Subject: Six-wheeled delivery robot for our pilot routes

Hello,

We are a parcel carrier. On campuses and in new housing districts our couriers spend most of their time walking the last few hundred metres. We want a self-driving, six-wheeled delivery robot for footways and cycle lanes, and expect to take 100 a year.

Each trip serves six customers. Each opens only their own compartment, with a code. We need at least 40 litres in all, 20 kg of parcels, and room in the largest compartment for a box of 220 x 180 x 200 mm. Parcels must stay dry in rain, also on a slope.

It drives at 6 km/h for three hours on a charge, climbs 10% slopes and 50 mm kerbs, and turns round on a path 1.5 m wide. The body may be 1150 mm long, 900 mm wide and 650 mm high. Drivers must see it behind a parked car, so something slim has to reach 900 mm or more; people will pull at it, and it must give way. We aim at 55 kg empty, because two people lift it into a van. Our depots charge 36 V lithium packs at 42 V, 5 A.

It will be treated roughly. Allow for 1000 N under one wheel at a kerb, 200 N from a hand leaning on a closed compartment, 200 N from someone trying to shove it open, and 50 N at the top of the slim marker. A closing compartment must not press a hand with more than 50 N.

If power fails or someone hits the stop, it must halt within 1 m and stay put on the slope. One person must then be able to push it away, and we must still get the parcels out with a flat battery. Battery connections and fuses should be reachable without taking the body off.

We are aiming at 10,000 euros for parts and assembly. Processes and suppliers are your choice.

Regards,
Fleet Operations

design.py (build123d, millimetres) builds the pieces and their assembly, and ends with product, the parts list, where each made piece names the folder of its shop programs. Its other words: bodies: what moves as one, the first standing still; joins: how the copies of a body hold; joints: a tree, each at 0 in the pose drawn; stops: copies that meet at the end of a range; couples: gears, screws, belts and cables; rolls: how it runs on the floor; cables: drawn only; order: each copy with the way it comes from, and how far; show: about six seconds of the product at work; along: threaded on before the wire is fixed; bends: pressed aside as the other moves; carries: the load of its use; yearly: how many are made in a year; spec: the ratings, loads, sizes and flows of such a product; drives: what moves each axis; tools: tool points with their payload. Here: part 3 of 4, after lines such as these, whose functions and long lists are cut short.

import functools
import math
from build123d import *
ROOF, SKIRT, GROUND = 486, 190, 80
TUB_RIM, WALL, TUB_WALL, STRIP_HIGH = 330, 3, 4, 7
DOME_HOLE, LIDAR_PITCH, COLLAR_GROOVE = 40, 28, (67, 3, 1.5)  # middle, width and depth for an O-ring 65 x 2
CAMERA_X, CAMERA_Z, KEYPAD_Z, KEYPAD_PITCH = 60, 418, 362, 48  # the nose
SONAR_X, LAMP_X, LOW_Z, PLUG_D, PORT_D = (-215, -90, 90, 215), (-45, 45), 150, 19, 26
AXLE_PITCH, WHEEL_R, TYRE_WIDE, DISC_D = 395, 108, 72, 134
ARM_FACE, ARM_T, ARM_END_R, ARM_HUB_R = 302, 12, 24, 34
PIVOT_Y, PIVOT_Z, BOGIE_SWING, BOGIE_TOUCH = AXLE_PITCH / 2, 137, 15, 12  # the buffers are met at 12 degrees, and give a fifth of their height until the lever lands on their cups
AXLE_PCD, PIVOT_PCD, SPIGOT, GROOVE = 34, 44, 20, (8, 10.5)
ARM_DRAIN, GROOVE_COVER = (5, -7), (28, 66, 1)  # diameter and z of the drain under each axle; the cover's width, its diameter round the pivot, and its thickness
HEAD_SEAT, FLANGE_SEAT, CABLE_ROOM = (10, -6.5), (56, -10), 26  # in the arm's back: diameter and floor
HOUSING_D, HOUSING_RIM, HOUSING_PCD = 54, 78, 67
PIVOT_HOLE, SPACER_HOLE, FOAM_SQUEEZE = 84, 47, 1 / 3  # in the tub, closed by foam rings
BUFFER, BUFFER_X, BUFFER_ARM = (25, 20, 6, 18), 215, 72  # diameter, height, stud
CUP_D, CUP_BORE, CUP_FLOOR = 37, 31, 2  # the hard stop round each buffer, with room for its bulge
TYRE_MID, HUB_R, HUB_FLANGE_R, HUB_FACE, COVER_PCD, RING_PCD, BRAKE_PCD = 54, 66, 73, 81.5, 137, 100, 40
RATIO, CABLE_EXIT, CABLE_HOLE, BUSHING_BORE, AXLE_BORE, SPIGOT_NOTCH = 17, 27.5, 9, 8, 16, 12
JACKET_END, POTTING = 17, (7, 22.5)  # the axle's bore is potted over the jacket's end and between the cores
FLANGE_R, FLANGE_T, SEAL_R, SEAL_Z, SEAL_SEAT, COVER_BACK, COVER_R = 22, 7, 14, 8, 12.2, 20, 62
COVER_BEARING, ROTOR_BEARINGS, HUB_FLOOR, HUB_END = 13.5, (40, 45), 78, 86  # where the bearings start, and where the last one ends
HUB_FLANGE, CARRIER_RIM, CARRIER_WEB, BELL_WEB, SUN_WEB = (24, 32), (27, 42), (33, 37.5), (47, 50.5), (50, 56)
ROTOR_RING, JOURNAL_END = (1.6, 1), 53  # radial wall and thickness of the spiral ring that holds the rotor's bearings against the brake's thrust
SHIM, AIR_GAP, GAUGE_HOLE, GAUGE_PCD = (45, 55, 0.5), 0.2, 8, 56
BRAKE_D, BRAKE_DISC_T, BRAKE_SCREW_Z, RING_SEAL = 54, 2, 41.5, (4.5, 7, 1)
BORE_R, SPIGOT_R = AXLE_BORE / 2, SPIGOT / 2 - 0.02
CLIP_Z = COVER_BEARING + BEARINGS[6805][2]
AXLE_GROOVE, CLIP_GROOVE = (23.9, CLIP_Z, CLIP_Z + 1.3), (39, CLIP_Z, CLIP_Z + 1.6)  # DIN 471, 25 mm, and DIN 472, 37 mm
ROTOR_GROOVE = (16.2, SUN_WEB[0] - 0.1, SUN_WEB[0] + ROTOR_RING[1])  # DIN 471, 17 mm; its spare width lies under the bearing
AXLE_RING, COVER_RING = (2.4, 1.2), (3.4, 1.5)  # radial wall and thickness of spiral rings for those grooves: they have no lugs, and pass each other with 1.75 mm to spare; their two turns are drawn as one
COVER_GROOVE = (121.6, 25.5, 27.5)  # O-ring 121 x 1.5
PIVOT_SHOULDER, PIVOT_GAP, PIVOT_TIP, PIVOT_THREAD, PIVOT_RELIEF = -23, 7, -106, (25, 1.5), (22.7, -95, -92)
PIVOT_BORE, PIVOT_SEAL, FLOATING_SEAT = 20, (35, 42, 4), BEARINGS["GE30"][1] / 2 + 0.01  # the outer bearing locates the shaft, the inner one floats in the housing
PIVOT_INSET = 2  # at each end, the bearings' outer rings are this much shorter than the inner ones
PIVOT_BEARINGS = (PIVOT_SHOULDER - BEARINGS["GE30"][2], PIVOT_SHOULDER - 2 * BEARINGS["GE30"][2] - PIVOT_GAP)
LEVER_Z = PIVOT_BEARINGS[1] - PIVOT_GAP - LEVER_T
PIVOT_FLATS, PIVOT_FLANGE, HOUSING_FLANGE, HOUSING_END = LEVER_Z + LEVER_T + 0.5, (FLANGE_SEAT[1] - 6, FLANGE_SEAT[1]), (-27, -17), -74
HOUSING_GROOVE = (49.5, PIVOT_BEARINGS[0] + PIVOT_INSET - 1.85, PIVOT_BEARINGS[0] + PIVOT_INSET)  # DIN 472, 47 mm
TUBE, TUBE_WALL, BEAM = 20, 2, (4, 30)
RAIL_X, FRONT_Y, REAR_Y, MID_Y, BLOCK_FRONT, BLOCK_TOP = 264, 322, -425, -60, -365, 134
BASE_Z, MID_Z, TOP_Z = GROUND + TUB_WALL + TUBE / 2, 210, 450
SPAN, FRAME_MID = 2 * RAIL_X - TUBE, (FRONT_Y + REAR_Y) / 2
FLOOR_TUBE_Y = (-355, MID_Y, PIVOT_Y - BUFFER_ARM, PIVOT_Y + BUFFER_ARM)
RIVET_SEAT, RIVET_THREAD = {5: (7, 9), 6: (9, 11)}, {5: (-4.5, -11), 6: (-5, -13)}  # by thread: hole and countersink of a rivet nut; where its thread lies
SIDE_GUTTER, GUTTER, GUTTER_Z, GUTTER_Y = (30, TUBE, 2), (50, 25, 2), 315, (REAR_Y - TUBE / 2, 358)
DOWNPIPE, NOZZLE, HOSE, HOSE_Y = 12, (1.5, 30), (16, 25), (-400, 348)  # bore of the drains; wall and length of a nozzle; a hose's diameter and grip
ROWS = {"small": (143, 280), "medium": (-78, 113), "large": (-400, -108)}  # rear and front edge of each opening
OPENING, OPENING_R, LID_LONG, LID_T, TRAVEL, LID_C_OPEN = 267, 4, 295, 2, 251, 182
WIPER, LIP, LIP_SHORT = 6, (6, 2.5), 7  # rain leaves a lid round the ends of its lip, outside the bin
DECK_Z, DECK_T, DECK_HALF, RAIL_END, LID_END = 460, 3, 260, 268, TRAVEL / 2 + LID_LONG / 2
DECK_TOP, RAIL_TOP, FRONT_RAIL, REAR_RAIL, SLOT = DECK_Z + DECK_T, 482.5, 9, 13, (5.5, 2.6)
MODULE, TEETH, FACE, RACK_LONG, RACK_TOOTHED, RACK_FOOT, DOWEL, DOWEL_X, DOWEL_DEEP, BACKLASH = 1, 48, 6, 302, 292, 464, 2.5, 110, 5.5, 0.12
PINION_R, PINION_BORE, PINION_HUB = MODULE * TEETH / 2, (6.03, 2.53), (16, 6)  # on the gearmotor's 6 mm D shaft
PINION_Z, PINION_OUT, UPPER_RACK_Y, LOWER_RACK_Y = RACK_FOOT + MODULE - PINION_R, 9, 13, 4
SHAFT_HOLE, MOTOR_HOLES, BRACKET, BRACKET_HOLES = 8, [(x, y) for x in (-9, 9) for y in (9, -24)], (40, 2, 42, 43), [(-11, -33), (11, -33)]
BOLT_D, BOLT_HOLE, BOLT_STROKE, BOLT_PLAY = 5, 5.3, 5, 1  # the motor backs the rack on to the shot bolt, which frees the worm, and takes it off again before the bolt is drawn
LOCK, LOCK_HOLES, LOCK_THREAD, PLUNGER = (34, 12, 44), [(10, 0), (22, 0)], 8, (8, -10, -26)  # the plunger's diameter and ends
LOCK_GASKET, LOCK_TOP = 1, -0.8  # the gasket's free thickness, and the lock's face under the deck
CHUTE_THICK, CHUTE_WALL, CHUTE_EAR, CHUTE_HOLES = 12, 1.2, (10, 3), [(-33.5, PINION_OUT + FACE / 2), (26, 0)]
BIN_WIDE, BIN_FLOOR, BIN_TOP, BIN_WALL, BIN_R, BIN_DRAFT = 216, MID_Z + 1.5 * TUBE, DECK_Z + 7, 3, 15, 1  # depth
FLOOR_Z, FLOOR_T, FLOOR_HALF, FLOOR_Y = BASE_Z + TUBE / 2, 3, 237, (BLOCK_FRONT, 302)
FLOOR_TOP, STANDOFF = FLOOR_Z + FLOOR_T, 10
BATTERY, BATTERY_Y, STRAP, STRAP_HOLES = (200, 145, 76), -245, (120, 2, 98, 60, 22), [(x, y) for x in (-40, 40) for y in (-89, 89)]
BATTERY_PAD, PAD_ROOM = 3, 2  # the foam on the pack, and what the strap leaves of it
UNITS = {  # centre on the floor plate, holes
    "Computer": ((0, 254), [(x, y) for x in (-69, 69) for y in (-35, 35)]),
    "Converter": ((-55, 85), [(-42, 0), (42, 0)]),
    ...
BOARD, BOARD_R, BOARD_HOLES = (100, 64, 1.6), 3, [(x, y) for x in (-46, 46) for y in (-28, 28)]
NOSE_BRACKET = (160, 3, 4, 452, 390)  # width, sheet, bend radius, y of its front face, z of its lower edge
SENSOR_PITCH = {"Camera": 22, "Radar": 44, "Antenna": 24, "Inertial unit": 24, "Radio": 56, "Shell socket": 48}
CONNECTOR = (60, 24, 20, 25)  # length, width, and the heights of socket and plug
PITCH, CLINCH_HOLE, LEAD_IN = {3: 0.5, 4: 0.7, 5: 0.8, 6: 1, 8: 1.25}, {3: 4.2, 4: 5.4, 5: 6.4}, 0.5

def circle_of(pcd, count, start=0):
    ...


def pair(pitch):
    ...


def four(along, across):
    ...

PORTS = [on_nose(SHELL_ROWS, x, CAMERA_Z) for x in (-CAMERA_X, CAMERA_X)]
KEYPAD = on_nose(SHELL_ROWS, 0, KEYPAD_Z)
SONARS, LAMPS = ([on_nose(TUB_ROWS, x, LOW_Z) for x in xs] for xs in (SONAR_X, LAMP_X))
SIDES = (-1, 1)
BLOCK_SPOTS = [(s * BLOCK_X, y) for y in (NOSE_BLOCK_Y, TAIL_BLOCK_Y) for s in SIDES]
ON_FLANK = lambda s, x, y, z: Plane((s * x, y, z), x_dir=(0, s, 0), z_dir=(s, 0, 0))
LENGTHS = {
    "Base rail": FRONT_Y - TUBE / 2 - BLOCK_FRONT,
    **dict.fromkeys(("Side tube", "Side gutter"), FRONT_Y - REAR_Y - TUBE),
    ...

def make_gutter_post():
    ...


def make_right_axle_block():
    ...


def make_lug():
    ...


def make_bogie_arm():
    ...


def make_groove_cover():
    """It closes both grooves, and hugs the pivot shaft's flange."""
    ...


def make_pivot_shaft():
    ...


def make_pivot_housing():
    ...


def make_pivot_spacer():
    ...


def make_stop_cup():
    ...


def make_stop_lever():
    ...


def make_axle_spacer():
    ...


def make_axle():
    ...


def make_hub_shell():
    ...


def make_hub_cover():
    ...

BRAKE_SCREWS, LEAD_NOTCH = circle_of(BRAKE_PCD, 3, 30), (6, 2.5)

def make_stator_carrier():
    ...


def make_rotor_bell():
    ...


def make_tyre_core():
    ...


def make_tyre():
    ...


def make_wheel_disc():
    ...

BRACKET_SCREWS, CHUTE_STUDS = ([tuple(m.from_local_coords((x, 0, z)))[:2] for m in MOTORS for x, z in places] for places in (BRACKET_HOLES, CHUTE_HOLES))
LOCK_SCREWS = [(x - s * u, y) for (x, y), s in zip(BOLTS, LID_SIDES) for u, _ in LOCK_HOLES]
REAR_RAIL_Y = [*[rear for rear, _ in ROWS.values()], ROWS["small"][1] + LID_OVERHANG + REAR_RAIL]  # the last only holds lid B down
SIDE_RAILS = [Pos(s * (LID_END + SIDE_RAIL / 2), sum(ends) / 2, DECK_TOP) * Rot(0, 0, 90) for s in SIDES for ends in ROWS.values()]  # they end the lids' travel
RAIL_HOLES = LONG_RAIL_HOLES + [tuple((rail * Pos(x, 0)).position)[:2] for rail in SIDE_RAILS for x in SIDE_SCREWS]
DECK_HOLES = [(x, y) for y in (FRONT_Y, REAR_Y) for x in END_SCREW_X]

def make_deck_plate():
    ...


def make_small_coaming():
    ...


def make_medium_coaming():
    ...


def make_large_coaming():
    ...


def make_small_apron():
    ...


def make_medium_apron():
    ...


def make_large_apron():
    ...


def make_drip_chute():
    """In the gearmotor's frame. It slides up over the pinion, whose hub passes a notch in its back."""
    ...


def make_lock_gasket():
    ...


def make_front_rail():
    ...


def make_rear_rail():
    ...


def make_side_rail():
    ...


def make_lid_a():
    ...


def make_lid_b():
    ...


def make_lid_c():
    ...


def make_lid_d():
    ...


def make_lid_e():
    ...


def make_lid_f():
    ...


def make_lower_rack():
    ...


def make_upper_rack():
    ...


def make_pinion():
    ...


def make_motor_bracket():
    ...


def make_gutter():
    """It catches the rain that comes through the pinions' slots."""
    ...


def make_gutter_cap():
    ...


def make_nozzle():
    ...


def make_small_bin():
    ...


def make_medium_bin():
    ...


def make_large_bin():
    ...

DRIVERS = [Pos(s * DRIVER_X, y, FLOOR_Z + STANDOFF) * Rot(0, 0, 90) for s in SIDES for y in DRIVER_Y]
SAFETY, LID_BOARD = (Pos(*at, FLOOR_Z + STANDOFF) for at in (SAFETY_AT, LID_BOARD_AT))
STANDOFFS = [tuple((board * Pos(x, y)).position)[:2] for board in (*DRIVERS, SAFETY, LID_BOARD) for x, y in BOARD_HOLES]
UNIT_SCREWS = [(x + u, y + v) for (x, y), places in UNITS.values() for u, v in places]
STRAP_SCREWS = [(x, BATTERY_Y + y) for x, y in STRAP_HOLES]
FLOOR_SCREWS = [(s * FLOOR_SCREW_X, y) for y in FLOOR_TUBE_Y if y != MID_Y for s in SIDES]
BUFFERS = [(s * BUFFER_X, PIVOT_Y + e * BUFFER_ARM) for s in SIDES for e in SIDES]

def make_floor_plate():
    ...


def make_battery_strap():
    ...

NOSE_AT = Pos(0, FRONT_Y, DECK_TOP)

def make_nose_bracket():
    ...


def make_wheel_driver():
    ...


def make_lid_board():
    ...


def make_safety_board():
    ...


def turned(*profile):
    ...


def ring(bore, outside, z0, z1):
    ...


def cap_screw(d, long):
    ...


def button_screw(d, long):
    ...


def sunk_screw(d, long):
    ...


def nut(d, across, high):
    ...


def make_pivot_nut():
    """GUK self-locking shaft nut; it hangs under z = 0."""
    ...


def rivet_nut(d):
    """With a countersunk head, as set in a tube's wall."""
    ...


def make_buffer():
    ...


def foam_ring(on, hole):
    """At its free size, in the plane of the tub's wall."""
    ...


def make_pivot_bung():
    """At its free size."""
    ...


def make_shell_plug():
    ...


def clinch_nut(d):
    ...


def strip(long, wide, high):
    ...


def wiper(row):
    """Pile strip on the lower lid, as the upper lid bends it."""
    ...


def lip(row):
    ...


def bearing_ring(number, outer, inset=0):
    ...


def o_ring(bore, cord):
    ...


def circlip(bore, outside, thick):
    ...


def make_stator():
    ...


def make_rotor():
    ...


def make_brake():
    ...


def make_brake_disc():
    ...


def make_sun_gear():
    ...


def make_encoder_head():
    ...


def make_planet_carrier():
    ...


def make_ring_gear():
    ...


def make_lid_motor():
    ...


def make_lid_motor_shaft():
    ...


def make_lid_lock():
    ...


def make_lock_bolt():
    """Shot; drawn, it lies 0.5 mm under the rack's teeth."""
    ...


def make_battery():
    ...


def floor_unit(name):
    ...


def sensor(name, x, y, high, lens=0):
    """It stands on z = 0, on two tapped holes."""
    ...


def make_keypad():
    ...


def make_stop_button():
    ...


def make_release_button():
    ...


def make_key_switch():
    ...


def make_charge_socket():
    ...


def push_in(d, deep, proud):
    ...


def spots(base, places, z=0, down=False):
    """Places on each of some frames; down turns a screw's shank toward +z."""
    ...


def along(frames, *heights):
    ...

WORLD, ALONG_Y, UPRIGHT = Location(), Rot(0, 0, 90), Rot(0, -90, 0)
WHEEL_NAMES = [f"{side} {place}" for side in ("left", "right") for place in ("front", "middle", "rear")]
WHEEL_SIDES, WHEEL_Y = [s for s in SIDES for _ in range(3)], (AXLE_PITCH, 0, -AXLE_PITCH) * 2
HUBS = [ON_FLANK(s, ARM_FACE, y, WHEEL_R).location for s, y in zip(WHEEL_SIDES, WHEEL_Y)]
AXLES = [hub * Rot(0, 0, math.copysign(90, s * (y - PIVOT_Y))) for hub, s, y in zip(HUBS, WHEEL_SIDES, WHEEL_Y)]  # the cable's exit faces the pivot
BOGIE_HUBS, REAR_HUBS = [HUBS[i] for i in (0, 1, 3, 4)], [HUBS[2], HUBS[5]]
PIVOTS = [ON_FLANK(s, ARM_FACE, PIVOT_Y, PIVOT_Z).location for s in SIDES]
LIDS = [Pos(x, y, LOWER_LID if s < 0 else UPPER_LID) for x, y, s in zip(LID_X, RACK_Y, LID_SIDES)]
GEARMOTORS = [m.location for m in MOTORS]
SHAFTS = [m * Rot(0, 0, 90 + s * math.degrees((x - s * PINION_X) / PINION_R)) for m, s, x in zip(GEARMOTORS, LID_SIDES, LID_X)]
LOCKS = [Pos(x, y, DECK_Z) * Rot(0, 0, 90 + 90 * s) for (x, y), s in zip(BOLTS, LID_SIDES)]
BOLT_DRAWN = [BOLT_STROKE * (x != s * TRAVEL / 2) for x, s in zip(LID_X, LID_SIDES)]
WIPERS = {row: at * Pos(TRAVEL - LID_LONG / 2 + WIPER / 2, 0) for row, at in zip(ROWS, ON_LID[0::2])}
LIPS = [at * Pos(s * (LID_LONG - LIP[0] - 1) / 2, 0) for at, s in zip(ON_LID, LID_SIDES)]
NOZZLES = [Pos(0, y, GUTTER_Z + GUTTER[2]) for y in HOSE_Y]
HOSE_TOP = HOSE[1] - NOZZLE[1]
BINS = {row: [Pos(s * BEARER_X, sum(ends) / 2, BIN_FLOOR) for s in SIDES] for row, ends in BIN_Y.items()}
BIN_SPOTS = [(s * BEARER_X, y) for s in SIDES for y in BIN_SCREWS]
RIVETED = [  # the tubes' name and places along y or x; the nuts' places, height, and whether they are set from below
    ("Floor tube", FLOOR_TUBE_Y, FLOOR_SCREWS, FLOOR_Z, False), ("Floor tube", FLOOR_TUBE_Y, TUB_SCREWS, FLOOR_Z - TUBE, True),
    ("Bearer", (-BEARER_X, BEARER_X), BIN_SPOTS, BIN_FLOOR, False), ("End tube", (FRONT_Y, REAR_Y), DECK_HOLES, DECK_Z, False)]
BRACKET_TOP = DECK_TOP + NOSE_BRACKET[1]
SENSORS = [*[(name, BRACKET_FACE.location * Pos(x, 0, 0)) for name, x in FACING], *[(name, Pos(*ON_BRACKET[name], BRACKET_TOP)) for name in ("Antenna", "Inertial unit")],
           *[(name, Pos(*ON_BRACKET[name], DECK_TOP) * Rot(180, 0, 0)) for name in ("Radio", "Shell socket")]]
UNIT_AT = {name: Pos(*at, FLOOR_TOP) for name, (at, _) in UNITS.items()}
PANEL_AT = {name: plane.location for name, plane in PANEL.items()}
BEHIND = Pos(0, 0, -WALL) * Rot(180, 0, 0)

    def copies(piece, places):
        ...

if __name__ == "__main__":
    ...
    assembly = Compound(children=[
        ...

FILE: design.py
        ON_FLANK(1, SPAN / 2, -AXLE_PITCH, WHEEL_R).location * make_right_axle_block(),  # Right axle block-1
        *copies(make_lug(), [Pos(x, y, TOP_Z - TUBE / 2) * Rot(0, 0, math.copysign(90, y)) for x, y in BLOCK_SPOTS]),  # Lug
        *copies(make_gutter_post(), [Pos(0, y, GUTTER_Z - LENGTHS["Gutter post"] / 2) * UPRIGHT for y in (FRONT_Y, REAR_Y)]),  # Gutter post
        Pos(0, sum(GUTTER_Y) / 2, GUTTER_Z) * ALONG_Y * make_gutter(),  # Gutter-1
        *copies(make_gutter_cap(), [Pos(0, y, GUTTER_Z + GUTTER[1] / 2) * Rot(-90 * e, 0, 0) for y, e in zip(GUTTER_Y, SIDES)]),  # Gutter cap
        *copies(make_nozzle(), NOZZLES),  # Nozzle
        *copies(ring(DOWNPIPE, HOSE[0], GROUND - GUTTER_Z - GUTTER[2], HOSE_TOP), NOZZLES),  # Drain hose
        *copies(ring(HOSE[0] - 0.6, HOSE[0] + 1, HOSE_TOP - 14, HOSE_TOP - 7), NOZZLES),  # Hose clip
        *copies(rivet_nut(5), [at for _, _, places, z, below in RIVETED for at in spots(WORLD, places, z, below)]),  # Rivet nut
        *copies(rivet_nut(6), spots(WORLD, BUFFERS, FLOOR_Z)),  # Buffer nut

        *copies(make_pivot_housing(), PIVOTS),  # Pivot housing
        *copies(button_screw(5, 20), spots(PIVOTS, circle_of(HOUSING_PCD, 4, 45), HOUSING_FLANGE[1])),  # Housing screw
        *copies(foam_ring(HOUSING_RIM, PIVOT_HOLE), PIVOTS),  # Pivot foam
        *copies(ring(*PIVOT_SEAL[:2], -PIVOT_SEAL[2], 0), along(PIVOTS, HOUSING_FLANGE[1] - LEAD_IN)),  # Pivot seal
        *copies(bearing_ring("GE30", True, PIVOT_INSET), along(PIVOTS, *PIVOT_BEARINGS)),  # Pivot bearing outer
        *copies(bearing_ring("GE30", False), along(PIVOTS, *PIVOT_BEARINGS)),  # Pivot bearing inner
        *copies(circlip(42, HOUSING_GROOVE[0], 1.75), along(PIVOTS, HOUSING_GROOVE[2] - 1.75)),  # Housing circlip
        *copies(make_pivot_spacer(), along(PIVOTS, *[z - PIVOT_GAP for z in PIVOT_BEARINGS])),  # Pivot spacer
        *copies(make_pivot_shaft(), PIVOTS),  # Pivot shaft
        *copies(make_pivot_bung(), along(PIVOTS, PIVOT_TIP)),  # Pivot bung
        *copies(make_stop_lever(), along(PIVOTS, LEVER_Z)),  # Stop lever
        *copies(make_pivot_nut(), along(PIVOTS, LEVER_Z)),  # Pivot nut
        *copies(make_bogie_arm(), PIVOTS),  # Bogie arm
        *copies(make_groove_cover(), along(PIVOTS, -ARM_T - GROOVE_COVER[2])),  # Groove cover
        *copies(sunk_screw(6, 16), spots(PIVOTS, circle_of(PIVOT_PCD, 4, 45))),  # Arm screw
        *copies(make_stop_cup(), spots(WORLD, BUFFERS, FLOOR_TOP)),  # Stop cup
        *copies(make_buffer(), spots(WORLD, BUFFERS, FLOOR_TOP + CUP_FLOOR)),  # Buffer
        *copies(make_axle_spacer(), REAR_HUBS),  # Axle spacer
        *copies(foam_ring(2 * FLANGE_R, SPACER_HOLE), REAR_HUBS),  # Spacer foam
        *copies(cap_screw(5, 12), spots(BOGIE_HUBS, circle_of(AXLE_PCD, 4, 45), HEAD_SEAT[1], True)),  # Axle screw
        *copies(cap_screw(5, 55), spots(REAR_HUBS, circle_of(AXLE_PCD, 4, 45), SPAN / 2 - ARM_FACE, True)),  # Rear axle screw

        *copies(make_axle(), AXLES),  # Axle
        *copies(ring(BUSHING_BORE, CABLE_HOLE, BORE_R - 1, 11.5), [axle * Pos(0, 0, CABLE_EXIT) * Rot(-90, 0, 0) for axle in AXLES]),  # Axle bushing

        *copies(ring(0, AXLE_BORE, *POTTING), AXLES),  # Axle potting
        *copies(make_hub_cover(), HUBS),  # Hub cover
        *copies(ring(2 * SEAL_R, 37, 0, 4), along(HUBS, SEAL_SEAT - 4)),  # Lip seal
        *copies(o_ring(121, 1.5), along(HUBS, sum(COVER_GROOVE[1:]) / 2)),  # Hub O-ring
        *copies(bearing_ring(6805, True), along(HUBS, COVER_BEARING)),  # Cover bearing outer
        *copies(bearing_ring(6805, False), along(HUBS, COVER_BEARING)),  # Cover bearing inner
        *copies(circlip(AXLE_GROOVE[0], AXLE_GROOVE[0] + 2 * AXLE_RING[0], AXLE_RING[1]), along(HUBS, CLIP_Z)),  # Axle circlip
        *copies(circlip(CLIP_GROOVE[0] - 2 * COVER_RING[0], CLIP_GROOVE[0], COVER_RING[1]), along(HUBS, CLIP_Z)),  # Cover circlip
        *copies(ring(40, 52, 0, 2), along(HUBS, HUB_FLANGE[0])),  # Encoder ring
        *copies(make_encoder_head(), AXLES),  # Encoder head
        *copies(make_stator_carrier(), AXLES),  # Stator carrier
        *copies(make_stator(), AXLES),  # Stator
        *copies(ring(*SHIM[:2], 0, SHIM[2]), along(AXLES, CARRIER_WEB[1])),  # Brake shim
        *copies(make_brake(), AXLES),  # Brake
        *copies(cap_screw(3, 8), spots(AXLES, BRAKE_SCREWS, BRAKE_SCREW_Z)),  # Brake screw
        *copies(make_brake_disc(), HUBS),  # Brake disc
        *copies(make_rotor_bell(), HUBS),  # Rotor bell
        *copies(make_rotor(), HUBS),  # Rotor
        *copies(bearing_ring(6803, True), along(HUBS, *ROTOR_BEARINGS)),  # Rotor bearing outer
        *copies(bearing_ring(6803, False), along(HUBS, *ROTOR_BEARINGS)),  # Rotor bearing inner
        *copies(circlip(ROTOR_GROOVE[0], ROTOR_GROOVE[0] + 2 * ROTOR_RING[0], ROTOR_RING[1]), along(HUBS, SUN_WEB[0])),  # Rotor circlip
        *copies(make_sun_gear(), HUBS),  # Sun gear
        *copies(make_planet_carrier(), AXLES),  # Planet carrier
        *copies(make_ring_gear(), HUBS),  # Ring gear
        *copies(make_hub_shell(), HUBS),  # Hub shell
        *copies(bearing_ring(6001, True), along(HUBS, HUB_FLOOR)),  # Shell bearing outer
        *copies(bearing_ring(6001, False), along(HUBS, HUB_FLOOR)),  # Shell bearing inner
        *copies(ring(*RING_SEAL[:2], 0, RING_SEAL[2]), spots(HUBS, circle_of(RING_PCD, 6), HUB_FACE)),  # Ring washer
        *copies(cap_screw(4, 12), spots(HUBS, circle_of(RING_PCD, 6), HUB_FACE + RING_SEAL[2])),  # Ring screw
        *copies(button_screw(4, 12), spots(HUBS, circle_of(COVER_PCD, 6), COVER_BACK, True)),  # Cover screw
        *copies(make_tyre_core(), along(HUBS, TYRE_MID)),  # Tyre core
        *copies(make_tyre(), along(HUBS, TYRE_MID)),  # Tyre
        *copies(make_wheel_disc(), along(HUBS, HUB_FACE)),  # Wheel disc

        Pos(0, 0, DECK_Z) * make_deck_plate(),  # Deck plate-1
        *copies(make_front_rail(), [Pos(0, front, DECK_TOP) for _, front in ROWS.values()]),  # Front rail
        *copies(make_rear_rail(), [Pos(0, rear, DECK_TOP) * Rot(0, 0, 180) for rear in REAR_RAIL_Y]),  # Rear rail
        *copies(make_side_rail(), SIDE_RAILS),  # Side rail
        *copies(sunk_screw(3, 8), spots(WORLD, RAIL_HOLES, DECK_Z, True)),  # Rail screw
        *copies(button_screw(5, 16), [Pos(x, y, BRACKET_TOP if y > 0 and abs(x) < NOSE_BRACKET[0] / 2 else DECK_TOP) for x, y in DECK_HOLES]),  # Deck screw
        LIDS[0] * make_lid_a(),  # Lid A-1
        LIDS[1] * make_lid_b(),  # Lid B-1
        LIDS[2] * make_lid_c(),  # Lid C-1
        LIDS[3] * make_lid_d(),  # Lid D-1
        LIDS[4] * make_lid_e(),  # Lid E-1
        LIDS[5] * make_lid_f(),  # Lid F-1
        WIPERS["small"] * wiper("small"),  # Small wiper-1
        WIPERS["medium"] * wiper("medium"),  # Medium wiper-1
        WIPERS["large"] * wiper("large"),  # Large wiper-1
        *copies(lip("small"), LIPS[0:2]),  # Small lip
        *copies(lip("medium"), LIPS[2:4]),  # Medium lip
        *copies(lip("large"), LIPS[4:6]),  # Large lip
        *copies(make_lower_rack(), LIDS[0::2]),  # Lower rack
        *copies(make_upper_rack(), LIDS[1::2]),  # Upper rack
        *copies(turned((0, 0), (DOWEL / 2, 0, 0.25), (DOWEL / 2, 6, 0.25), (0, 6)), spots(LIDS, pair(2 * DOWEL_X), LID_T - 6.2)),  # Rack dowel
        *copies(make_motor_bracket(), GEARMOTORS),  # Motor bracket
        *copies(make_lid_motor(), GEARMOTORS),  # Lid motor
        *copies(make_lid_motor_shaft(), SHAFTS),  # Lid motor shaft
        *copies(make_pinion(), along(SHAFTS, PINION_OUT)),  # Pinion
        *copies(turned((0, -5), (2, -5, 0.45), (2, 0), (0, 0)), [shaft * Pos(7.5, 0, PINION_OUT - PINION_HUB[1] / 2) * Rot(0, 90, 0) for shaft in SHAFTS]),  # Pinion screw
        *copies(button_screw(3, 6), spots(GEARMOTORS, MOTOR_HOLES, BRACKET[1])),  # Motor screw
        *copies(clinch_nut(3), spots(WORLD, BRACKET_SCREWS, DECK_TOP)),  # Bracket nut
        *copies(cap_screw(3, 8), spots(WORLD, BRACKET_SCREWS, DECK_Z - BRACKET[1], True)),  # Bracket screw
        *copies(make_drip_chute(), GEARMOTORS),  # Drip chute
        *copies(turned((0, 0), (1.5, 0), (1.5, 12, 0.35), (0, 12)), spots(WORLD, CHUTE_STUDS, DECK_TOP, True)),  # Chute stud
        *copies(nut(3, 5.5, 4), spots(WORLD, CHUTE_STUDS, DECK_Z - CHUTE_EAR[1], True)),  # Chute nut
        *copies(make_lid_lock(), LOCKS),  # Lid lock
        *copies(make_lock_bolt(), [lock * Pos(0, 0, -drawn) for lock, drawn in zip(LOCKS, BOLT_DRAWN)]),  # Lock bolt
        *copies(make_lock_gasket(), along(LOCKS, LOCK_TOP)),  # Lock gasket
        *copies(sunk_screw(3, 10), spots(WORLD, LOCK_SCREWS, DECK_TOP)),  # Lock screw
        *copies(make_small_coaming(), along(BINS["small"], DECK_Z - BIN_FLOOR)),  # Small coaming
        *copies(make_medium_coaming(), along(BINS["medium"], DECK_Z - BIN_FLOOR)),  # Medium coaming
        *copies(make_large_coaming(), along(BINS["large"], DECK_Z - BIN_FLOOR)),  # Large coaming
        *copies(make_small_apron(), along(BINS["small"], DECK_Z - BIN_FLOOR)),  # Small apron
        *copies(make_medium_apron(), along(BINS["medium"], DECK_Z - BIN_FLOOR)),  # Medium apron
        *copies(make_large_apron(), along(BINS["large"], DECK_Z - BIN_FLOOR)),  # Large apron
        *copies(make_small_bin(), BINS["small"]),  # Small bin
        *copies(make_medium_bin(), BINS["medium"]),  # Medium bin
        *copies(make_large_bin(), BINS["large"]),  # Large bin
        *copies(ring(5.3, 15, 0, 1.2), spots(WORLD, BIN_SPOTS, BIN_FLOOR + BIN_WALL)),  # Bin washer
        *copies(button_screw(5, 16), spots(WORLD, BIN_SPOTS, BIN_FLOOR + BIN_WALL + 1.2)),  # Bin screw

        Pos(0, 0, FLOOR_Z) * make_floor_plate(),  # Floor plate-1
        *copies(button_screw(5, 16), spots(WORLD, FLOOR_SCREWS, FLOOR_TOP)),  # Floor screw
        Pos(0, BATTERY_Y, FLOOR_TOP) * make_battery(),  # Battery-1
        Pos(0, BATTERY_Y, FLOOR_TOP + BATTERY[2]) * strip(100, 120, BATTERY_PAD),  # Battery pad-1
        Pos(0, BATTERY_Y, FLOOR_TOP) * make_battery_strap(),  # Battery strap-1
        *copies(clinch_nut(5), spots(WORLD, STRAP_SCREWS, FLOOR_Z, True)),  # Strap nut
        *copies(cap_screw(5, 8), spots(WORLD, STRAP_SCREWS, FLOOR_TOP + STRAP[1])),  # Strap screw
        UNIT_AT["Computer"] * floor_unit("Computer"),  # Computer-1
        UNIT_AT["Converter"] * floor_unit("Converter"),  # Converter-1
        UNIT_AT["Fuse box"] * floor_unit("Fuse box"),  # Fuse box-1
        UNIT_AT["Contactor"] * floor_unit("Contactor"),  # Contactor-1
        UNIT_AT["Main fuse"] * floor_unit("Main fuse"),  # Main fuse-1
        UNIT_AT["Reserve"] * floor_unit("Reserve"),  # Reserve-1
        UNIT_AT["Brake chopper"] * floor_unit("Brake chopper"),  # Brake chopper-1
        UNIT_AT["Charge guard"] * floor_unit("Charge guard"),  # Charge guard-1
        *copies(clinch_nut(4), spots(WORLD, UNIT_SCREWS, FLOOR_Z, True)),  # Unit nut
        *copies(cap_screw(4, 8), spots(WORLD, UNIT_SCREWS, FLOOR_TOP + 3)),  # Unit screw
        *copies(ring(3, 4.2, 0, STANDOFF), spots(WORLD, STANDOFFS, FLOOR_Z)),  # Standoff
        *copies(make_wheel_driver(), DRIVERS),  # Wheel driver
        SAFETY * make_safety_board(),  # Safety board-1
        LID_BOARD * make_lid_board(),  # Lid board-1
        *copies(button_screw(3, 6), spots(WORLD, STANDOFFS, FLOOR_Z + STANDOFF + BOARD[2])),  # Board screw
        NOSE_AT * make_nose_bracket(),  # Nose bracket-1
        *copies(sensor("Camera", 30, 30, 16, lens=10), [at for _, at in SENSORS[:2]]),  # Camera
        SENSORS[2][1] * sensor("Radar", 60, 40, 14),  # Radar-1
        SENSORS[3][1] * sensor("Antenna", 36, 36, 12),  # Antenna-1
        SENSORS[4][1] * sensor("Inertial unit", 36, 30, 12),  # Inertial unit-1
        SENSORS[5][1] * sensor("Radio", 70, 34, 16),  # Radio-1
        SENSORS[6][1] * sensor("Shell socket", *CONNECTOR[:3]),  # Shell socket-1
        SENSORS[6][1] * make_shell_plug(),  # Shell plug-1
        *copies(button_screw(3, 8), [p for name, at in SENSORS for p in spots(at, pair(SENSOR_PITCH[name]), -NOSE_BRACKET[1], True)]),  # Sensor screw
        *copies(push_in(PORT_D, WALL, 2), [p.location for p in PORTS]),  # Camera window
        KEYPAD.location * make_keypad(),  # Keypad-1
        *copies(button_screw(3, 8), spots(KEYPAD.location, four(KEYPAD_PITCH, KEYPAD_PITCH), -WALL, True)),  # Keypad screw
        PANEL_AT["Stop button"] * make_stop_button(),  # Stop button-1
        PANEL_AT["Stop button"] * BEHIND * ring(22, 30, 0, 2),  # Stop button washer-1
        PANEL_AT["Stop button"] * BEHIND * Pos(0, 0, 2) * nut(22, 27, 5),  # Stop button nut-1
        PANEL_AT["Release button"] * make_release_button(),  # Release button-1
        PANEL_AT["Release button"] * BEHIND * nut(19, 22, 4),  # Release button nut-1
        PANEL_AT["Key switch"] * make_key_switch(),  # Key switch-1
        PANEL_AT["Key switch"] * BEHIND * nut(19, 22, 4),  # Key switch nut-1
        PANEL_AT["Charge socket"] * make_charge_socket(),  # Charge socket-1
        PANEL_AT["Charge socket"] * BEHIND * nut(16, 19, 3),  # Charge socket nut-1
        *copies(push_in(PLUG_D, 20, 2), [p.location for p in SONARS]),  # Ultrasonic sensor
        *copies(push_in(PLUG_D, 16, 5), [p.location for p in LAMPS]),  # Lamp
    ])


# ================================================================ the product
def named(piece, *numbers):
    return [f"{piece}-{n}" for n in numbers]


def first(piece, count):
    return named(piece, *range(1, count + 1))


def share(piece, i, each=1):
    """The copies that belong to the i-th wheel, bogie or lid."""
    return named(piece, *range(i * each + 1, (i + 1) * each + 1))


def one(piece, i=0):
    return f"{piece}-{i + 1}"


def point(frame, x=0, y=0, z=0):
    return [round(v, 2) for v in (frame * Pos(x, y, z)).position]


def made(material, finish, *names, **more):
    return {name: {"folder": name.lower().replace(" ", "_"), "material": material, "finish": finish, **more} for name in names}


def standard(size, *names, **more):
    return {name: {"bought": size, **more} for name in names}


def unit(name, sold_as, grams, finish, material, threads=(), **more):
    return {name: {"bought": sold_as, "grams": grams, "finish": finish, "material": material, **({"threads": list(threads)} if threads else {}), **more}}


def tapped(d, z0, z1, places=((0, 0),), male=False, pitch=None):
    return [{"male": male, "d": d, "pitch": pitch or PITCH[d], "from": [x, y, z0], "to": [x, y, z1]} for x, y in places]


LETTERS = "ABCDEF"
MOTOR_KIT, BRAKE_KIT = "frameless outer-rotor motor 100 x 12 with Hall sensors and thermistor, 36 V 190 W, wound for 3200 rpm", "spring-applied brake 54 mm, 1 N m, 12 V 6 W"
GEAR_SET, GEARMOTOR = "planetary reducer 17:1, 118 mm, sealed", "DC motor 12 V 13 W, size 385, with self-locking worm gear and Hall sensors, IP65, 50 rpm and 0.6 N m at 1.05 A"
SOLENOID_LOCK = "solenoid bolt lock 12 V 3 W, sprung shut, 5 mm stroke, with bolt switch, IP67, holds 500 N"
CONNECTOR_PAIR = "sealed 26-way connector with keyed, latching plug, 7.5 A a contact"
PIECES = {
    **made("ASA", "white plastic", "Shell", "Rim", "Wheel disc"),
    **made("ASA", "black plastic", "Tub"),
    **made("PC", "#101214 plastic", "Dome", "Dome collar"),
    **made("PA12", "black plastic", "Mast boss", "Mast cap", "Drip chute"),
    **made("ABS", "white plastic", "Nose block", "Left tail block", "Right tail block", "Mast doubler"),
    **made("rubber EPDM", "black rubber", "Mast gasket", "Lock gasket", "Groove cover", "Small apron", "Medium apron", "Large apron"),
    **made("cork", "#8a6238 cork", "Friction washer"),
    **made("rubber NR", "black rubber", "Tyre"),
    **made("foam", "dark grey foam", "Tyre core"),
    **made("aluminium 6061-T6", "black anodised", "Mast seat", "Bogie arm", "Pivot housing", "Axle spacer", "Hub shell", "Hub cover"),
    **made("aluminium 6061-T6", "aluminium", *LENGTHS, "Pivot pad", "Left axle block", "Right axle block", "Lug", "Gutter cap", "Side cap", "Nozzle", "Stator carrier", "Rotor bell"),
    **made("aluminium 6061-T6", "dark grey anodised", "Lower rack", "Upper rack", "Stop cup"),
    **made("aluminium 6063-T6", "white paint", "Front rail", "Rear rail"),  # the coat is PTFE
    **made("aluminium 5052-H32", "aluminium", "Deck plate", "Floor plate", "Battery strap", "Nose bracket", "Small coaming", "Medium coaming", "Large coaming"),
    **made("aluminium 5052-H32", "#8f8e8a anodised", *[f"Lid {letter}" for letter in LETTERS]),
    **made("alloy steel 42CrMo4", "zinc steel", "Axle", "Pivot shaft"),
    **made("structural steel S355", "zinc steel", "Stop lever", "Pivot spacer"),
    **made("steel DC01", "zinc steel", "Motor bracket", "Mast backing"),
    **made("acetal (POM)", "white plastic", "Side rail"),
    **made("steel C45", "zinc steel", "Pinion"),
    **made("HDPE", "#a6ad14 plastic", "Small bin", "Medium bin", "Large bin"),
    **made("FR4", "green", "Wheel driver", "Safety board", "Lid board"),
    **made("FR4", "black plastic", "Mast rod"),  # pultruded, its glass fibres lie along the rod
    # Every screw and stud in a metal thread has a locking patch (DIN 267-28); the plain sizes are named
    **standard("ISO4026 M4x5", "Pinion screw"),
    **standard("ISO4762 M3x8", "Bracket screw", "Brake screw"),
    **standard("ISO4762 M3x14", "Lidar screw"),
    **standard("ISO4762 M4x8", "Unit screw"),
    **standard("ISO4762 M4x12", "Ring screw"),
    **standard("ISO4762 M5x8", "Strap screw"),
    **standard("ISO4762 M5x12", "Axle screw"),
    **standard("ISO4762 M5x14", "Shell screw"),
    **standard("ISO4762 M5x18", "Seat screw"),
    **standard("ISO4762 M5x55", "Rear axle screw"),
    **standard("ISO7380 M5x20", "Housing screw", finish="blackened steel"),
    **standard("ISO7380 M3x6", "Motor screw", "Board screw"),
    **standard("ISO7380 M3x8", "Sensor screw", "Keypad screw"),
    **standard("ISO7380 M4x12", "Collar screw"),
    **standard("ISO7380 M4x12", "Cover screw", finish="blackened steel"),
    **standard("ISO10642 M3x8", "Rail screw"),
    **standard("ISO10642 M3x10", "Lock screw", finish="stainless steel"),
    **standard("ISO10642 M6x16", "Arm screw", finish="blackened steel"),
    **standard("ISO7380 M5x16", "Tub screw", "Floor screw", "Deck screw", "Bin screw"),
    **standard("ISO10511 M3", "Chute nut"),
    **standard("ISO7040 M8", "Mast nut"),
    **standard("ROD M8x45", "Mast stud"),
    **standard("ISO2338 2.5x6", "Rack dowel"),
    **standard("INSERT M5x8", "Block insert"),
    **standard("INSERT M8x12", "Boss insert"),
    **standard("STANDOFF M3x10", "Standoff"),
    **standard("STUD M3x12", "Chute stud"),
    **standard("CLINCH M3", "Bracket nut"),
    **standard("CLINCH M4", "Unit nut"),
    **standard("CLINCH M5", "Strap nut"),
    **standard("ORING 121x1.5", "Hub O-ring"),
    **standard("ORING 65x2", "Collar O-ring"),
    **standard("BEARING 6805", "Cover bearing outer", "Cover bearing inner"),
    **standard("BEARING 6803", "Rotor bearing outer", "Rotor bearing inner"),
    **unit("Shell bearing outer", "ball bearing 6001-2RS, 12 x 28 x 8", 15, "steel", "bearing steel 100Cr6"),
    **unit("Shell bearing inner", "ball bearing 6001-2RS, 12 x 28 x 8", 7, "steel", "bearing steel 100Cr6"),
    **unit("Pivot bearing outer", "sealed maintenance-free spherical plain bearing GE30, 30 x 47 x 22", 100, "steel", "bearing steel 100Cr6"),
    **unit("Pivot bearing inner", "sealed maintenance-free spherical plain bearing GE30, 30 x 47 x 22", 48, "steel", "bearing steel 100Cr6"),
    **unit("Pivot nut", "self-locking shaft nut GUK M25 x 1.5", 40, "zinc steel", "steel", tapped(PIVOT_THREAD[0], 0, -10.5, pitch=PIVOT_THREAD[1])),
    **unit("Rivet nut", "blind rivet nut M5, countersunk, grip 1.5 to 4", 1.8, "zinc steel", "steel", tapped(5, *RIVET_THREAD[5]), set=True),
    **unit("Buffer nut", "blind rivet nut M6, countersunk, grip 1.5 to 4", 3.5, "zinc steel", "steel", tapped(6, *RIVET_THREAD[6]), set=True),
    **unit("Housing circlip", "DIN 472 circlip 47 x 1.75", 6, "blackened steel", "spring steel", flexible=True),
    **unit("Cover circlip", "lugless spiral retaining ring for a 37 mm bore, 1.5 thick, wall 3.4", 4, "blackened steel", "spring steel", flexible=True),
    **unit("Axle circlip", "lugless spiral retaining ring for a 25 mm shaft, 1.2 thick, wall 2.4", 2, "blackened steel", "spring steel", flexible=True),
    **unit("Rotor circlip", "lugless spiral retaining ring for a 17 mm shaft, 1 thick, wall 1.6", 0.7, "blackened steel", "spring steel", flexible=True),
    **unit("Ring washer", "bonded sealing washer 4.5 x 7 x 1, its NBR lip captive on the M4 screw", 0.2, "zinc steel", "steel"),
    **unit("Brake shim", "DIN 988 shim rings 45 x 55, chosen to fit, 0.5 nominal", 3, "steel", "steel"),
    **unit("Tub washer", "DIN 7349 washer 5.3 x 15 x 2", 2.4, "stainless steel", "stainless steel 304"),
    **unit("Bin washer", "DIN 9021 washer 5.3 x 15 x 1.2", 1.5, "stainless steel", "stainless steel 304"),
    **unit("Shell washer", "DIN 7349 washer 5.3 x 15 x 2", 2.4, "stainless steel", "stainless steel 304"),
    **unit("Mast washer", "DIN 9021 washer 8.4 x 24 x 2", 6, "stainless steel", "stainless steel 304"),
    **unit("Disc spring", "DIN 2093 disc spring 20 x 8.2 x 0.6", 1.2, "blackened steel", "spring steel", flexible=True),
    **unit("Buffer", "rubber buffer 25 x 20, 70 Shore A, with stud M6 x 18", 20, "black rubber", "rubber NR", tapped(BUFFER[2], 0, -BUFFER[3], male=True)),
    **unit("Pivot seal", "radial shaft seal 35 x 42 x 4", 4, "black rubber", "rubber NBR"),
    **unit("Pivot bung", "split cable seal 20 mm for two 7.6 mm cables", 3, "black rubber", "rubber EPDM"),
    **unit("Pivot foam", "self-adhesive closed-cell EPDM foam strip 8 x 4.5", 1.5, "dark grey foam", "foam"),
    **unit("Spacer foam", "self-adhesive closed-cell EPDM foam strip 8 x 2.25", 0.5, "dark grey foam", "foam"),
    **unit("Access bung", "rubber bung for an 18 mm hole", 5, "black rubber", "rubber EPDM"),
    **unit("Drain hose", "rubber hose 12 x 16, 232 long", 25, "black rubber", "rubber EPDM"),
    **unit("Hose clip", "ear clip for a 16 mm hose", 3, "stainless steel", "stainless steel 304", flexible=True),
    **unit("Axle bushing", "PTFE cable bushing 8 x 9", 0.1, "white plastic", "PTFE", flexible=True),
    **unit("Axle potting", "non-slump polyurethane potting resin, 3 ml", 3, "black plastic", "resin"),
    **unit("Weather strip", "self-adhesive hollow weather strip 9 mm, 2.9 m", 60, "black rubber", "rubber EPDM"),
    **unit("Battery pad", "self-adhesive foam pad 100 x 120 x 3", 5, "dark grey foam", "foam"),
    **unit("Lip seal", "radial shaft seal 28 x 37 x 4", 4, "black rubber", "rubber NBR"),
    **unit("Stator", MOTOR_KIT, 380, "copper", "electrical steel"),
    **unit("Rotor", MOTOR_KIT, 225, "steel", "steel"),
    **unit("Brake", BRAKE_KIT, 75, "blackened steel", "steel"),
    **unit("Brake disc", BRAKE_KIT, 20, "steel", "steel"),
    **unit("Sun gear", GEAR_SET, 22, "steel", "steel"),
    **unit("Planet carrier", GEAR_SET, 240, "steel", "steel"),
    **unit("Ring gear", GEAR_SET, 360, "steel", "steel", tapped(4, 78, 69, circle_of(RING_PCD, 6))),
    **unit("Encoder ring", "magnetic pole ring 40 x 52 x 2, self-adhesive", 6, "dark grey plastic", "ferrite"),
    **unit("Encoder head", "magnetic encoder head 3.3 V with motor terminals", 3, "green plastic", "FR4"),
    **unit("Lid motor", GEARMOTOR, 200, "zinc steel", "zinc", tapped(3, 0, -6, MOTOR_HOLES)),
    **unit("Lid motor shaft", GEARMOTOR, 5, "steel", "steel"),
    **unit("Lid lock", SOLENOID_LOCK, 50, "zinc steel", "steel", tapped(3, LOCK_TOP, LOCK_TOP - LOCK_THREAD, LOCK_HOLES)),
    **unit("Lock bolt", SOLENOID_LOCK, 9, "stainless steel", "stainless steel 430"),
    **unit("Battery", "lithium-ion battery pack 36 V 14 Ah, 10S7P, with protection board and thermistor", 3800, "#27477f plastic", "PC-ABS V0"),
    **unit("Computer", "fanless embedded computer 12 V 15 W with CAN and camera inputs", 520, "black anodised", "aluminium"),
    **unit("Converter", "DC converter 36 V to 12 V 10 A with input fuse and enable", 260, "aluminium", "aluminium"),
    **unit("Fuse box", "blade fuse box 6 x 15 A 58 V with negative bus", 190, "black plastic", "PA6-GF30 V0"),
    **unit("Contactor", "DC contactor 48 V 80 A, coil 12 V 3 W", 200, "black plastic", "PBT-GF30 V0"),
    **unit("Main fuse", "MIDI fuse 40 A 58 V in holder", 50, "#b3261e plastic", "PA6-GF30 V0"),
    **unit("Reserve", "DC standby supply 12 V 10 A, 19 Wh LiFePO4 with protection and thermistor, switched output and fused permanent output", 330, "dark grey plastic", "PC-ABS V0"),
    **unit("Brake chopper", "shunt regulator 44 V with resistor, 150 W on a plate, 1 kW peak", 240, "black anodised", "aluminium"),
    **unit("Charge guard", "charge fuse 7.5 A 58 V with blocking diode, in holder", 40, "#b3261e plastic", "PA6-GF30 V0"),
    **unit("Shell socket", CONNECTOR_PAIR, 40, "black plastic", "PBT-GF30", tapped(3, 0, 7, pair(SENSOR_PITCH["Shell socket"]))),
    **unit("Shell plug", CONNECTOR_PAIR, 35, "dark grey plastic", "PBT-GF30"),
    **unit("Camera", "global-shutter camera 5 V 1 W", 35, "black anodised", "aluminium", tapped(3, 0, 7, pair(SENSOR_PITCH["Camera"]))),
    **unit("Radar", "24 GHz radar sensor 12 V 1.5 W", 45, "dark grey plastic", "PBT-GF30", tapped(3, 0, 7, pair(SENSOR_PITCH["Radar"]))),
    **unit("Antenna", "satellite receiver with patch antenna 5 V", 30, "black plastic", "ABS", tapped(3, 0, 7, pair(SENSOR_PITCH["Antenna"]))),
    **unit("Inertial unit", "inertial measuring unit 5 V", 20, "#d9731a paint", "aluminium", tapped(3, 0, 7, pair(SENSOR_PITCH["Inertial unit"]))),
    **unit("Radio", "LTE and Wi-Fi modem 5 V 2 W with antennas", 55, "black plastic", "ABS", tapped(3, 0, 7, pair(SENSOR_PITCH["Radio"]))),
    **unit("Lidar", "360 degree scanning lidar 12 V 2 W", 130, "black plastic", "PC", tapped(3, 0, 7, pair(LIDAR_PITCH))),
    **unit("Camera window", "push-in sight glass 26 mm", 4, "clear", "PC"),
    **unit("Keypad", "sealed keypad 3 x 4, rear mounting", 60, "stainless steel", "stainless steel 304", tapped(3, 0, 5.5, four(KEYPAD_PITCH, KEYPAD_PITCH))),
    **unit("Stop button", "latching emergency stop button 22 mm, two break contacts 10 A", 35, "#c81e1e plastic", "PA6", tapped(22, 0, -18, male=True, pitch=1)),
    **unit("Release button", "momentary push button 19 mm, IP67, 12 V 5 A", 20, "stainless steel", "stainless steel 304", tapped(19, 0, -18, male=True, pitch=1)),
    **unit("Key switch", "key switch 19 mm, two poles, 48 V 5 A, run - off - tow, key trapped in tow", 40, "chrome", "zinc", tapped(19, 0, -18, male=True, pitch=1)),
    **unit("Charge socket", "charge socket GX16 with cap, 42 V 5 A", 18, "chrome", "zinc", tapped(16, 0, -14, male=True, pitch=1)),
    **unit("Stop button nut", "panel nut M22 x 1", 3, "black plastic", "PA6", tapped(22, 0, 5, pitch=1)),
    **unit("Stop button washer", "rubber washer 22 x 30 x 2", 1, "black rubber", "rubber EPDM"),
    **unit("Release button nut", "panel nut M19 x 1", 4, "chrome", "brass", tapped(19, 0, 4, pitch=1)),
    **unit("Key switch nut", "panel nut M19 x 1", 4, "chrome", "brass", tapped(19, 0, 4, pitch=1)),
    **unit("Charge socket nut", "panel nut M16 x 1", 3, "chrome", "brass", tapped(16, 0, 3, pitch=1)),
    **unit("Ultrasonic sensor", "push-in ultrasonic sensor 19 mm, 12 V", 14, "black plastic", "PBT-GF30"),
    **unit("Lamp", "push-in LED lamp 19 mm, red, 12 V 1 W", 10, "#e02020 plastic", "PC"),
}
for row, (rear, front) in ROWS.items():
    PIECES |= unit(f"{row.title()} wiper", f"self-adhesive pile strip 6 x 4, {front - rear - 2} long", round((front - rear) / 100), "black felt", "felt")  # the pile is polypropylene on a woven back
    PIECES |= unit(f"{row.title()} lip", f"self-adhesive silicone strip {LIP[0]} x {LIP[1]}, {front - rear - 2 * LIP_SHORT} long", round((front - rear) / 60), "#8f8e8a rubber", "silicone")
PIECES["Pivot shaft"]["threads"] = tapped(PIVOT_THREAD[0], PIVOT_TIP, PIVOT_RELIEF[1], male=True, pitch=PIVOT_THREAD[1])

BODIES, JOINS, JOINTS, STOPS, COUPLES, DRIVES, ORDER = {"frame": []}, [], [], [], [], [], []
UP, DOWN, AHEAD, ASTERN = (0, 0, 1), (0, 0, -1), (0, 1, 0), (0, -1, 0)
FROM_ABOVE = [[0, 0, 70], [0, 29, 0], [0, 0, 330]]
BETWEEN_BEAMS = [[0, 0, 140], [0, -185, 0], [0, 0, 260]]


def put(names, way=None, travel=None, **more):
    return {"put": names if isinstance(names, list) else [names], **({"from": list(way), "travel": travel} if way else {}), **more}


def group(name, *steps):
    return {"group": name, "steps": list(steps)}


def join(how, *pairs):
    JOINS.extend([a, b, how] for a, b in pairs)


# ---------------------------------------------------------------- the frame, TIG welded in a jig
AXLE_BLOCKS = ["Left axle block-1", "Right axle block-1"]
for i, block in enumerate(AXLE_BLOCKS):
    rail, mid, top, front, rear = (one(n, i) for n in ("Base rail", "Side tube", "Side gutter", "Front post", "Rear post"))
    join("weld", *[(rail, n) for n in (*first("Floor tube", 4), front, block, one("Pivot pad", i), one("Lower post", i))],
         *[(mid, n) for n in (front, rear, one("Pivot pad", i), one("Lower post", i), one("Upper post", i), "Cross tube-2")],
         *[(top, n) for n in (front, rear, one("Upper post", i), *first("Strip beam", 2), *share("Side cap", i, 2))], *zip((rear, front), share("Side cap", i, 2)),
         (rear, block), (front, "Cross tube-1"), (rear, "Cross tube-3"), (front, "End tube-1"), (rear, "End tube-2"),
         *[(one("Bearer", i), n) for n in first("Cross tube", 3)], *[(one("End tube", i), n) for n in share("Lug", i, 2)])
join("weld", ("Gutter post-1", "Cross tube-1"), ("Gutter post-2", "Cross tube-3"), *[("Gutter-1", n) for n in (*first("Gutter post", 2), *first("Gutter cap", 2), *first("Nozzle", 2))])
ORDER += [
    put(first("Base rail", 2)), put(first("Floor tube", 4), UP, 40), put(AXLE_BLOCKS, ASTERN, 40), put(first("Front post", 2), AHEAD, 40),
    put(first("Pivot pad", 2) + first("Lower post", 2) + first("Rear post", 2), UP, 400), put(first("Side tube", 2), UP, 280), put(first("Cross tube", 3), UP, 280),
    put(first("Bearer", 2) + first("Upper post", 2) + first("Gutter post", 2), UP, 260), put("Gutter-1", UP, 160),
    put("Gutter cap-1", ASTERN, 20), put("Gutter cap-2", AHEAD, 20), put(first("Nozzle", 2), UP, 180),
    put(first("Side gutter", 2), UP, 40), put(first("Side cap", 4) + first("End tube", 2) + first("Strip beam", 2), UP, 50),
    put(first("Lug", 2), AHEAD, 60), put(named("Lug", 3, 4), ASTERN, 60), put(first("Buffer nut", 4), path=FROM_ABOVE),
]
join("stake", *[(n, one("Floor tube", FLOOR_TUBE_Y.index(y))) for n, (_, y) in zip(first("Buffer nut", 4), BUFFERS)])
nuts = iter(first("Rivet nut", sum(len(places) for _, _, places, _, _ in RIVETED)))
for tube, rows, places, z, below in RIVETED:
    these = [next(nuts) for _ in places]
    join("stake", *[(n, one(tube, rows.index(x if tube == "Bearer" else y))) for n, (x, y) in zip(these, places)])
    ORDER.append(put(these, DOWN, 20) if below else put(these, path=FROM_ABOVE) if z == FLOOR_Z else put(these, UP, 260))

# ---------------------------------------------------------------- the floor with its electrics
CLINCH_PARTS = first("Standoff", len(STANDOFFS)) + first("Unit nut", len(UNIT_SCREWS)) + first("Strap nut", 4)
join("press", *[("Floor plate-1", n) for n in CLINCH_PARTS])
join("glue", ("Battery-1", "Battery pad-1"))
ORDER += [
    group("floor", put("Floor plate-1"), put(CLINCH_PARTS, DOWN, 20),
          put([*first("Wheel driver", 6), "Safety board-1", "Lid board-1", "Battery-1", *map(one, UNITS)], UP, 100), put("Battery pad-1", UP, 20), put("Battery strap-1", UP, 100),
          put(first("Board screw", len(STANDOFFS)) + first("Unit screw", len(UNIT_SCREWS)) + first("Strap screw", 4), UP, 100)),
    put("@floor", path=[[0, 0, 6], [0, 720, 0]]), put(first("Floor screw", len(FLOOR_SCREWS)), path=FROM_ABOVE), put(first("Stop cup", 4), path=BETWEEN_BEAMS), put(first("Buffer", 4), path=FROM_ABOVE),
    *[group(f"hose {i + 1}", put(one("Drain hose", i)), put(one("Hose clip", i), UP, 20)) for i in range(2)], put("@hose 1", DOWN, 240), put("@hose 2", DOWN, 240),
]
join("press", *zip(first("Nozzle", 2), first("Drain hose", 2)))
join("clamp", *zip(first("Hose clip", 2), first("Drain hose", 2)))

# ---------------------------------------------------------------- the tub, then the pivots
join("glue", *[("Tub-1", n) for n in ("Weather strip-1", *first("Ultrasonic sensor", 4), *first("Lamp", 2))])
ORDER += [group("tub", put("Tub-1"), put("Weather strip-1", DOWN, 260), *[put(n, p.z_dir, 40) for n, p in zip(first("Ultrasonic sensor", 4) + first("Lamp", 2), SONARS + LAMPS)]),
          put("@tub", DOWN, 270), put(first("Tub washer", 8), DOWN, 20), put(first("Tub screw", 8), DOWN, 30)]

for i, s in enumerate(SIDES):
    outer, inner, n = share("Pivot bearing outer", i, 2), share("Pivot bearing inner", i, 2), lambda piece: one(piece, i)
    out, inward, inside = (s, 0, 0), (-s, 0, 0), [[-48 * s, 0, 0], *BETWEEN_BEAMS]
    join("press", (n("Pivot housing"), outer[0]), (n("Pivot housing"), n("Pivot seal")), *[(n("Pivot shaft"), m) for m in (*inner, n("Pivot bung"))])
    join("glue", (n("Pivot housing"), n("Pivot foam")), (n("Axle spacer"), n("Spacer foam")), (n("Bogie arm"), n("Groove cover")))
    ORDER += [  # on the bench, each ring is pressed home with a sleeve behind it
        group(f"pivot {i + 1}", put(n("Pivot housing")), put([outer[0], inner[0]], inward, 60), put(n("Housing circlip"), inward, 40), put([n("Pivot seal"), n("Pivot foam")], out, 20),
              put(n("Pivot shaft"), out, 100), put(one("Pivot spacer", 2 * i), inward, 90), put([outer[1], inner[1]], inward, 70)),
        put(f"@pivot {i + 1}", out, 110), put(share("Housing screw", i, 4), out, 40),
        put(one("Pivot spacer", 2 * i + 1), path=inside), put(n("Stop lever"), path=inside), put(n("Pivot nut"), path=inside),
    ]

# ---------------------------------------------------------------- hub drives
FIXED = ("Axle", "Axle bushing", "Axle potting", "Cover bearing inner", "Axle circlip", "Encoder head", "Stator carrier", "Stator", "Brake shim", "Brake", "Rotor circlip", "Planet carrier", "Shell bearing inner")
TURNING = ("Hub cover", "Cover circlip", "Lip seal", "Hub O-ring", "Cover bearing outer", "Encoder ring", "Ring gear", "Hub shell", "Shell bearing outer", "Tyre core", "Tyre", "Wheel disc")
CARRIED_BY = ["left bogie", "left bogie", "frame", "right bogie", "right bogie", "frame"]
for i, side in enumerate(("left", "right")):
    BODIES[f"{side} bogie"] = [*[one(n, i) for n in ("Bogie arm", "Groove cover", "Pivot shaft", "Pivot bung", "Stop lever", "Pivot nut")], *share("Arm screw", i, 4), *share("Axle screw", i, 8),
                               *share("Pivot bearing inner", i, 2), *share("Pivot spacer", i, 2)]
    JOINTS.append({"name": f"{side} bogie", "type": "hinge", "on": "frame", "moves": f"{side} bogie", "at": point(PIVOTS[i]), "axis": [1, 0, 0],
                   "range": [-BOGIE_SWING, BOGIE_SWING], "holds_by": "load"})  # the ground under its two wheels sets it
    STOPS += [{"joint": f"{side} bogie", "at": at, "between": [one("Stop lever", i), cup]} for at, cup in zip((BOGIE_SWING, -BOGIE_SWING), share("Stop cup", i, 2))]


def hub_steps(i):
    """A hub drive is stacked on its axle, from the flange outward. Its lead goes in by the bare end once the cover is on, and the cores stand up through the carrier's window.
    There they are cut to length and soldered in the open, before shim and brake cover them; then the bore is potted."""
    n, out, inward = lambda piece: one(piece, i), (WHEEL_SIDES[i], 0, 0), (-WHEEL_SIDES[i], 0, 0)
    outer, inner = share("Rotor bearing outer", i, 2), share("Rotor bearing inner", i, 2)
    return [
        group(f"cover {i + 1}", put(n("Hub cover")), put([n("Cover bearing outer"), n("Cover bearing inner")], out, 30), put(n("Lip seal"), inward, 20),
              put([n("Cover circlip"), n("Encoder ring"), n("Hub O-ring")], out, 20)),
        group(f"stator {i + 1}", put(n("Stator carrier")), put(n("Stator"), out, 30), put(n("Encoder head"), inward, 30)),
        group(f"rotor {i + 1}", put(n("Rotor bell")), put([outer[1], inner[1]], inward, 20), put([outer[0], inner[0]], inward, 20), put([n("Brake disc"), n("Rotor")], inward, 30)),
        group(f"tyre {i + 1}", put(n("Tyre core")), put(n("Tyre"), in_place="poured")),
        group(f"rim {i + 1}", put(n("Hub shell")), put([n("Shell bearing outer"), n("Shell bearing inner")], inward, 80), put(f"@tyre {i + 1}", out, 90)),
        group(f"hub {i + 1}", put(n("Axle")), put(n("Axle bushing"), Plane(AXLES[i]).y_dir, 20), put(f"@cover {i + 1}", out, 90), put(n("Axle circlip"), out, 80), put(f"@stator {i + 1}", out, 70),
              put(n("Axle potting"), in_place="poured"), put(n("Brake shim"), out, 60), put(n("Brake"), out, 60), put(share("Brake screw", i, 3), out, 60), put(f"@rotor {i + 1}", out, 70),
              put(n("Rotor circlip"), out, 50), put([n("Sun gear"), n("Planet carrier"), n("Ring gear")], out, 50), put(f"@rim {i + 1}", out, 80), put(share("Cover screw", i, 6), inward, 40),
              put(share("Ring washer", i, 6), out, 30), put(share("Ring screw", i, 6), out, 30), put(n("Wheel disc"), out, 30)),
    ]


for i, name in enumerate(WHEEL_NAMES):
    n, wheel, rotor = lambda piece: one(piece, i), f"{name} wheel", f"{name} rotor"
    BODIES[CARRIED_BY[i]] += [*map(n, FIXED), *share("Brake screw", i, 3), *share("Rotor bearing inner", i, 2)]
    BODIES[wheel] = [*map(n, TURNING), *share("Ring washer", i, 6), *share("Ring screw", i, 6), *share("Cover screw", i, 6)]
    BODIES[rotor] = [*map(n, ("Rotor bell", "Rotor", "Brake disc", "Sun gear")), *share("Rotor bearing outer", i, 2)]
    JOINTS += [{"name": body, "type": "hinge", "on": CARRIED_BY[i], "moves": body, "at": point(HUBS[i], z=TYRE_MID), "axis": [-1, 0, 0]} for body in (wheel, rotor)]
    COUPLES.append({"follows": rotor, "drive": wheel, "ratio": -RATIO, "between": [n("Sun gear"), n("Ring gear")], "unit": True})
    DRIVES.append({"joint": wheel, "by": [n("Stator"), n("Rotor")], "rated": 10.8, "peak": 21.4, "speed": 1130, "brake": True})
    join("press", *[(n("Axle"), m) for m in (n("Axle bushing"), *share("Rotor bearing inner", i, 2))],
         (n("Hub cover"), n("Cover bearing outer")), (n("Hub cover"), n("Lip seal")), (n("Hub shell"), n("Shell bearing outer")))
    join("glue", *[(n("Rotor bell"), m) for m in (n("Rotor"), n("Sun gear"), *share("Rotor bearing outer", i, 2))], *[(n("Stator carrier"), n(m)) for m in ("Axle", "Stator", "Encoder head")],
         (n("Axle"), n("Axle potting")), (n("Hub cover"), n("Encoder ring")), (n("Hub shell"), n("Tyre core")), (n("Hub shell"), n("Tyre")))
    join("snap", (n("Wheel disc"), n("Tyre")))
    join("overmould", (n("Tyre"), n("Tyre core")))  # the tyre is cured first, on a collapsible core, and the foam rises in it
    ORDER += hub_steps(i)

for i, s in enumerate(SIDES):
    out, inward = (s, 0, 0), (-s, 0, 0)
    ORDER += [  # the leads pass the 20 mm bore of the pivot, or the 16 mm one of the spacer, with their plugs on
        group(f"bogie {i + 1}", put(one("Bogie arm", i)), put(f"@hub {3 * i + 1}", out, 20), put(f"@hub {3 * i + 2}", out, 20), put(share("Axle screw", i, 8), inward, 30), put(one("Groove cover", i), inward, 30)),
        put(f"@bogie {i + 1}", out, 30), put(share("Arm screw", i, 4), out, 30), put(one("Pivot bung", i), path=[[-25 * s, 0, 0], [0, 0, 380]]),
        group(f"spacer {i + 1}", put(one("Axle spacer", i)), put(one("Spacer foam", i), inward, 30)),
        put(f"@spacer {i + 1}", out, 50), put(f"@hub {3 * i + 3}", out, 30), put(share("Rear axle screw", i, 4), path=[[-65 * s, 0, 0], [0, 0, 400]]),
    ]


# ---------------------------------------------------------------- bins, deck and lids
def wound(travel):
    """The pinion's angle for a travel of its lid."""
    return math.degrees(travel / PINION_R)


def opened(**lids):
    return {f"pinion {letter}": wound(travel - LID_C_OPEN * (letter == "C")) for letter, travel in lids.items()}


def bolts(draw="", shoot=""):
    return {f"bolt {letter}": BOLT_STROKE * (letter in draw) - BOLT_DRAWN[LETTERS.index(letter)] for letter in draw + shoot}


lid_steps, motor_steps = [], []
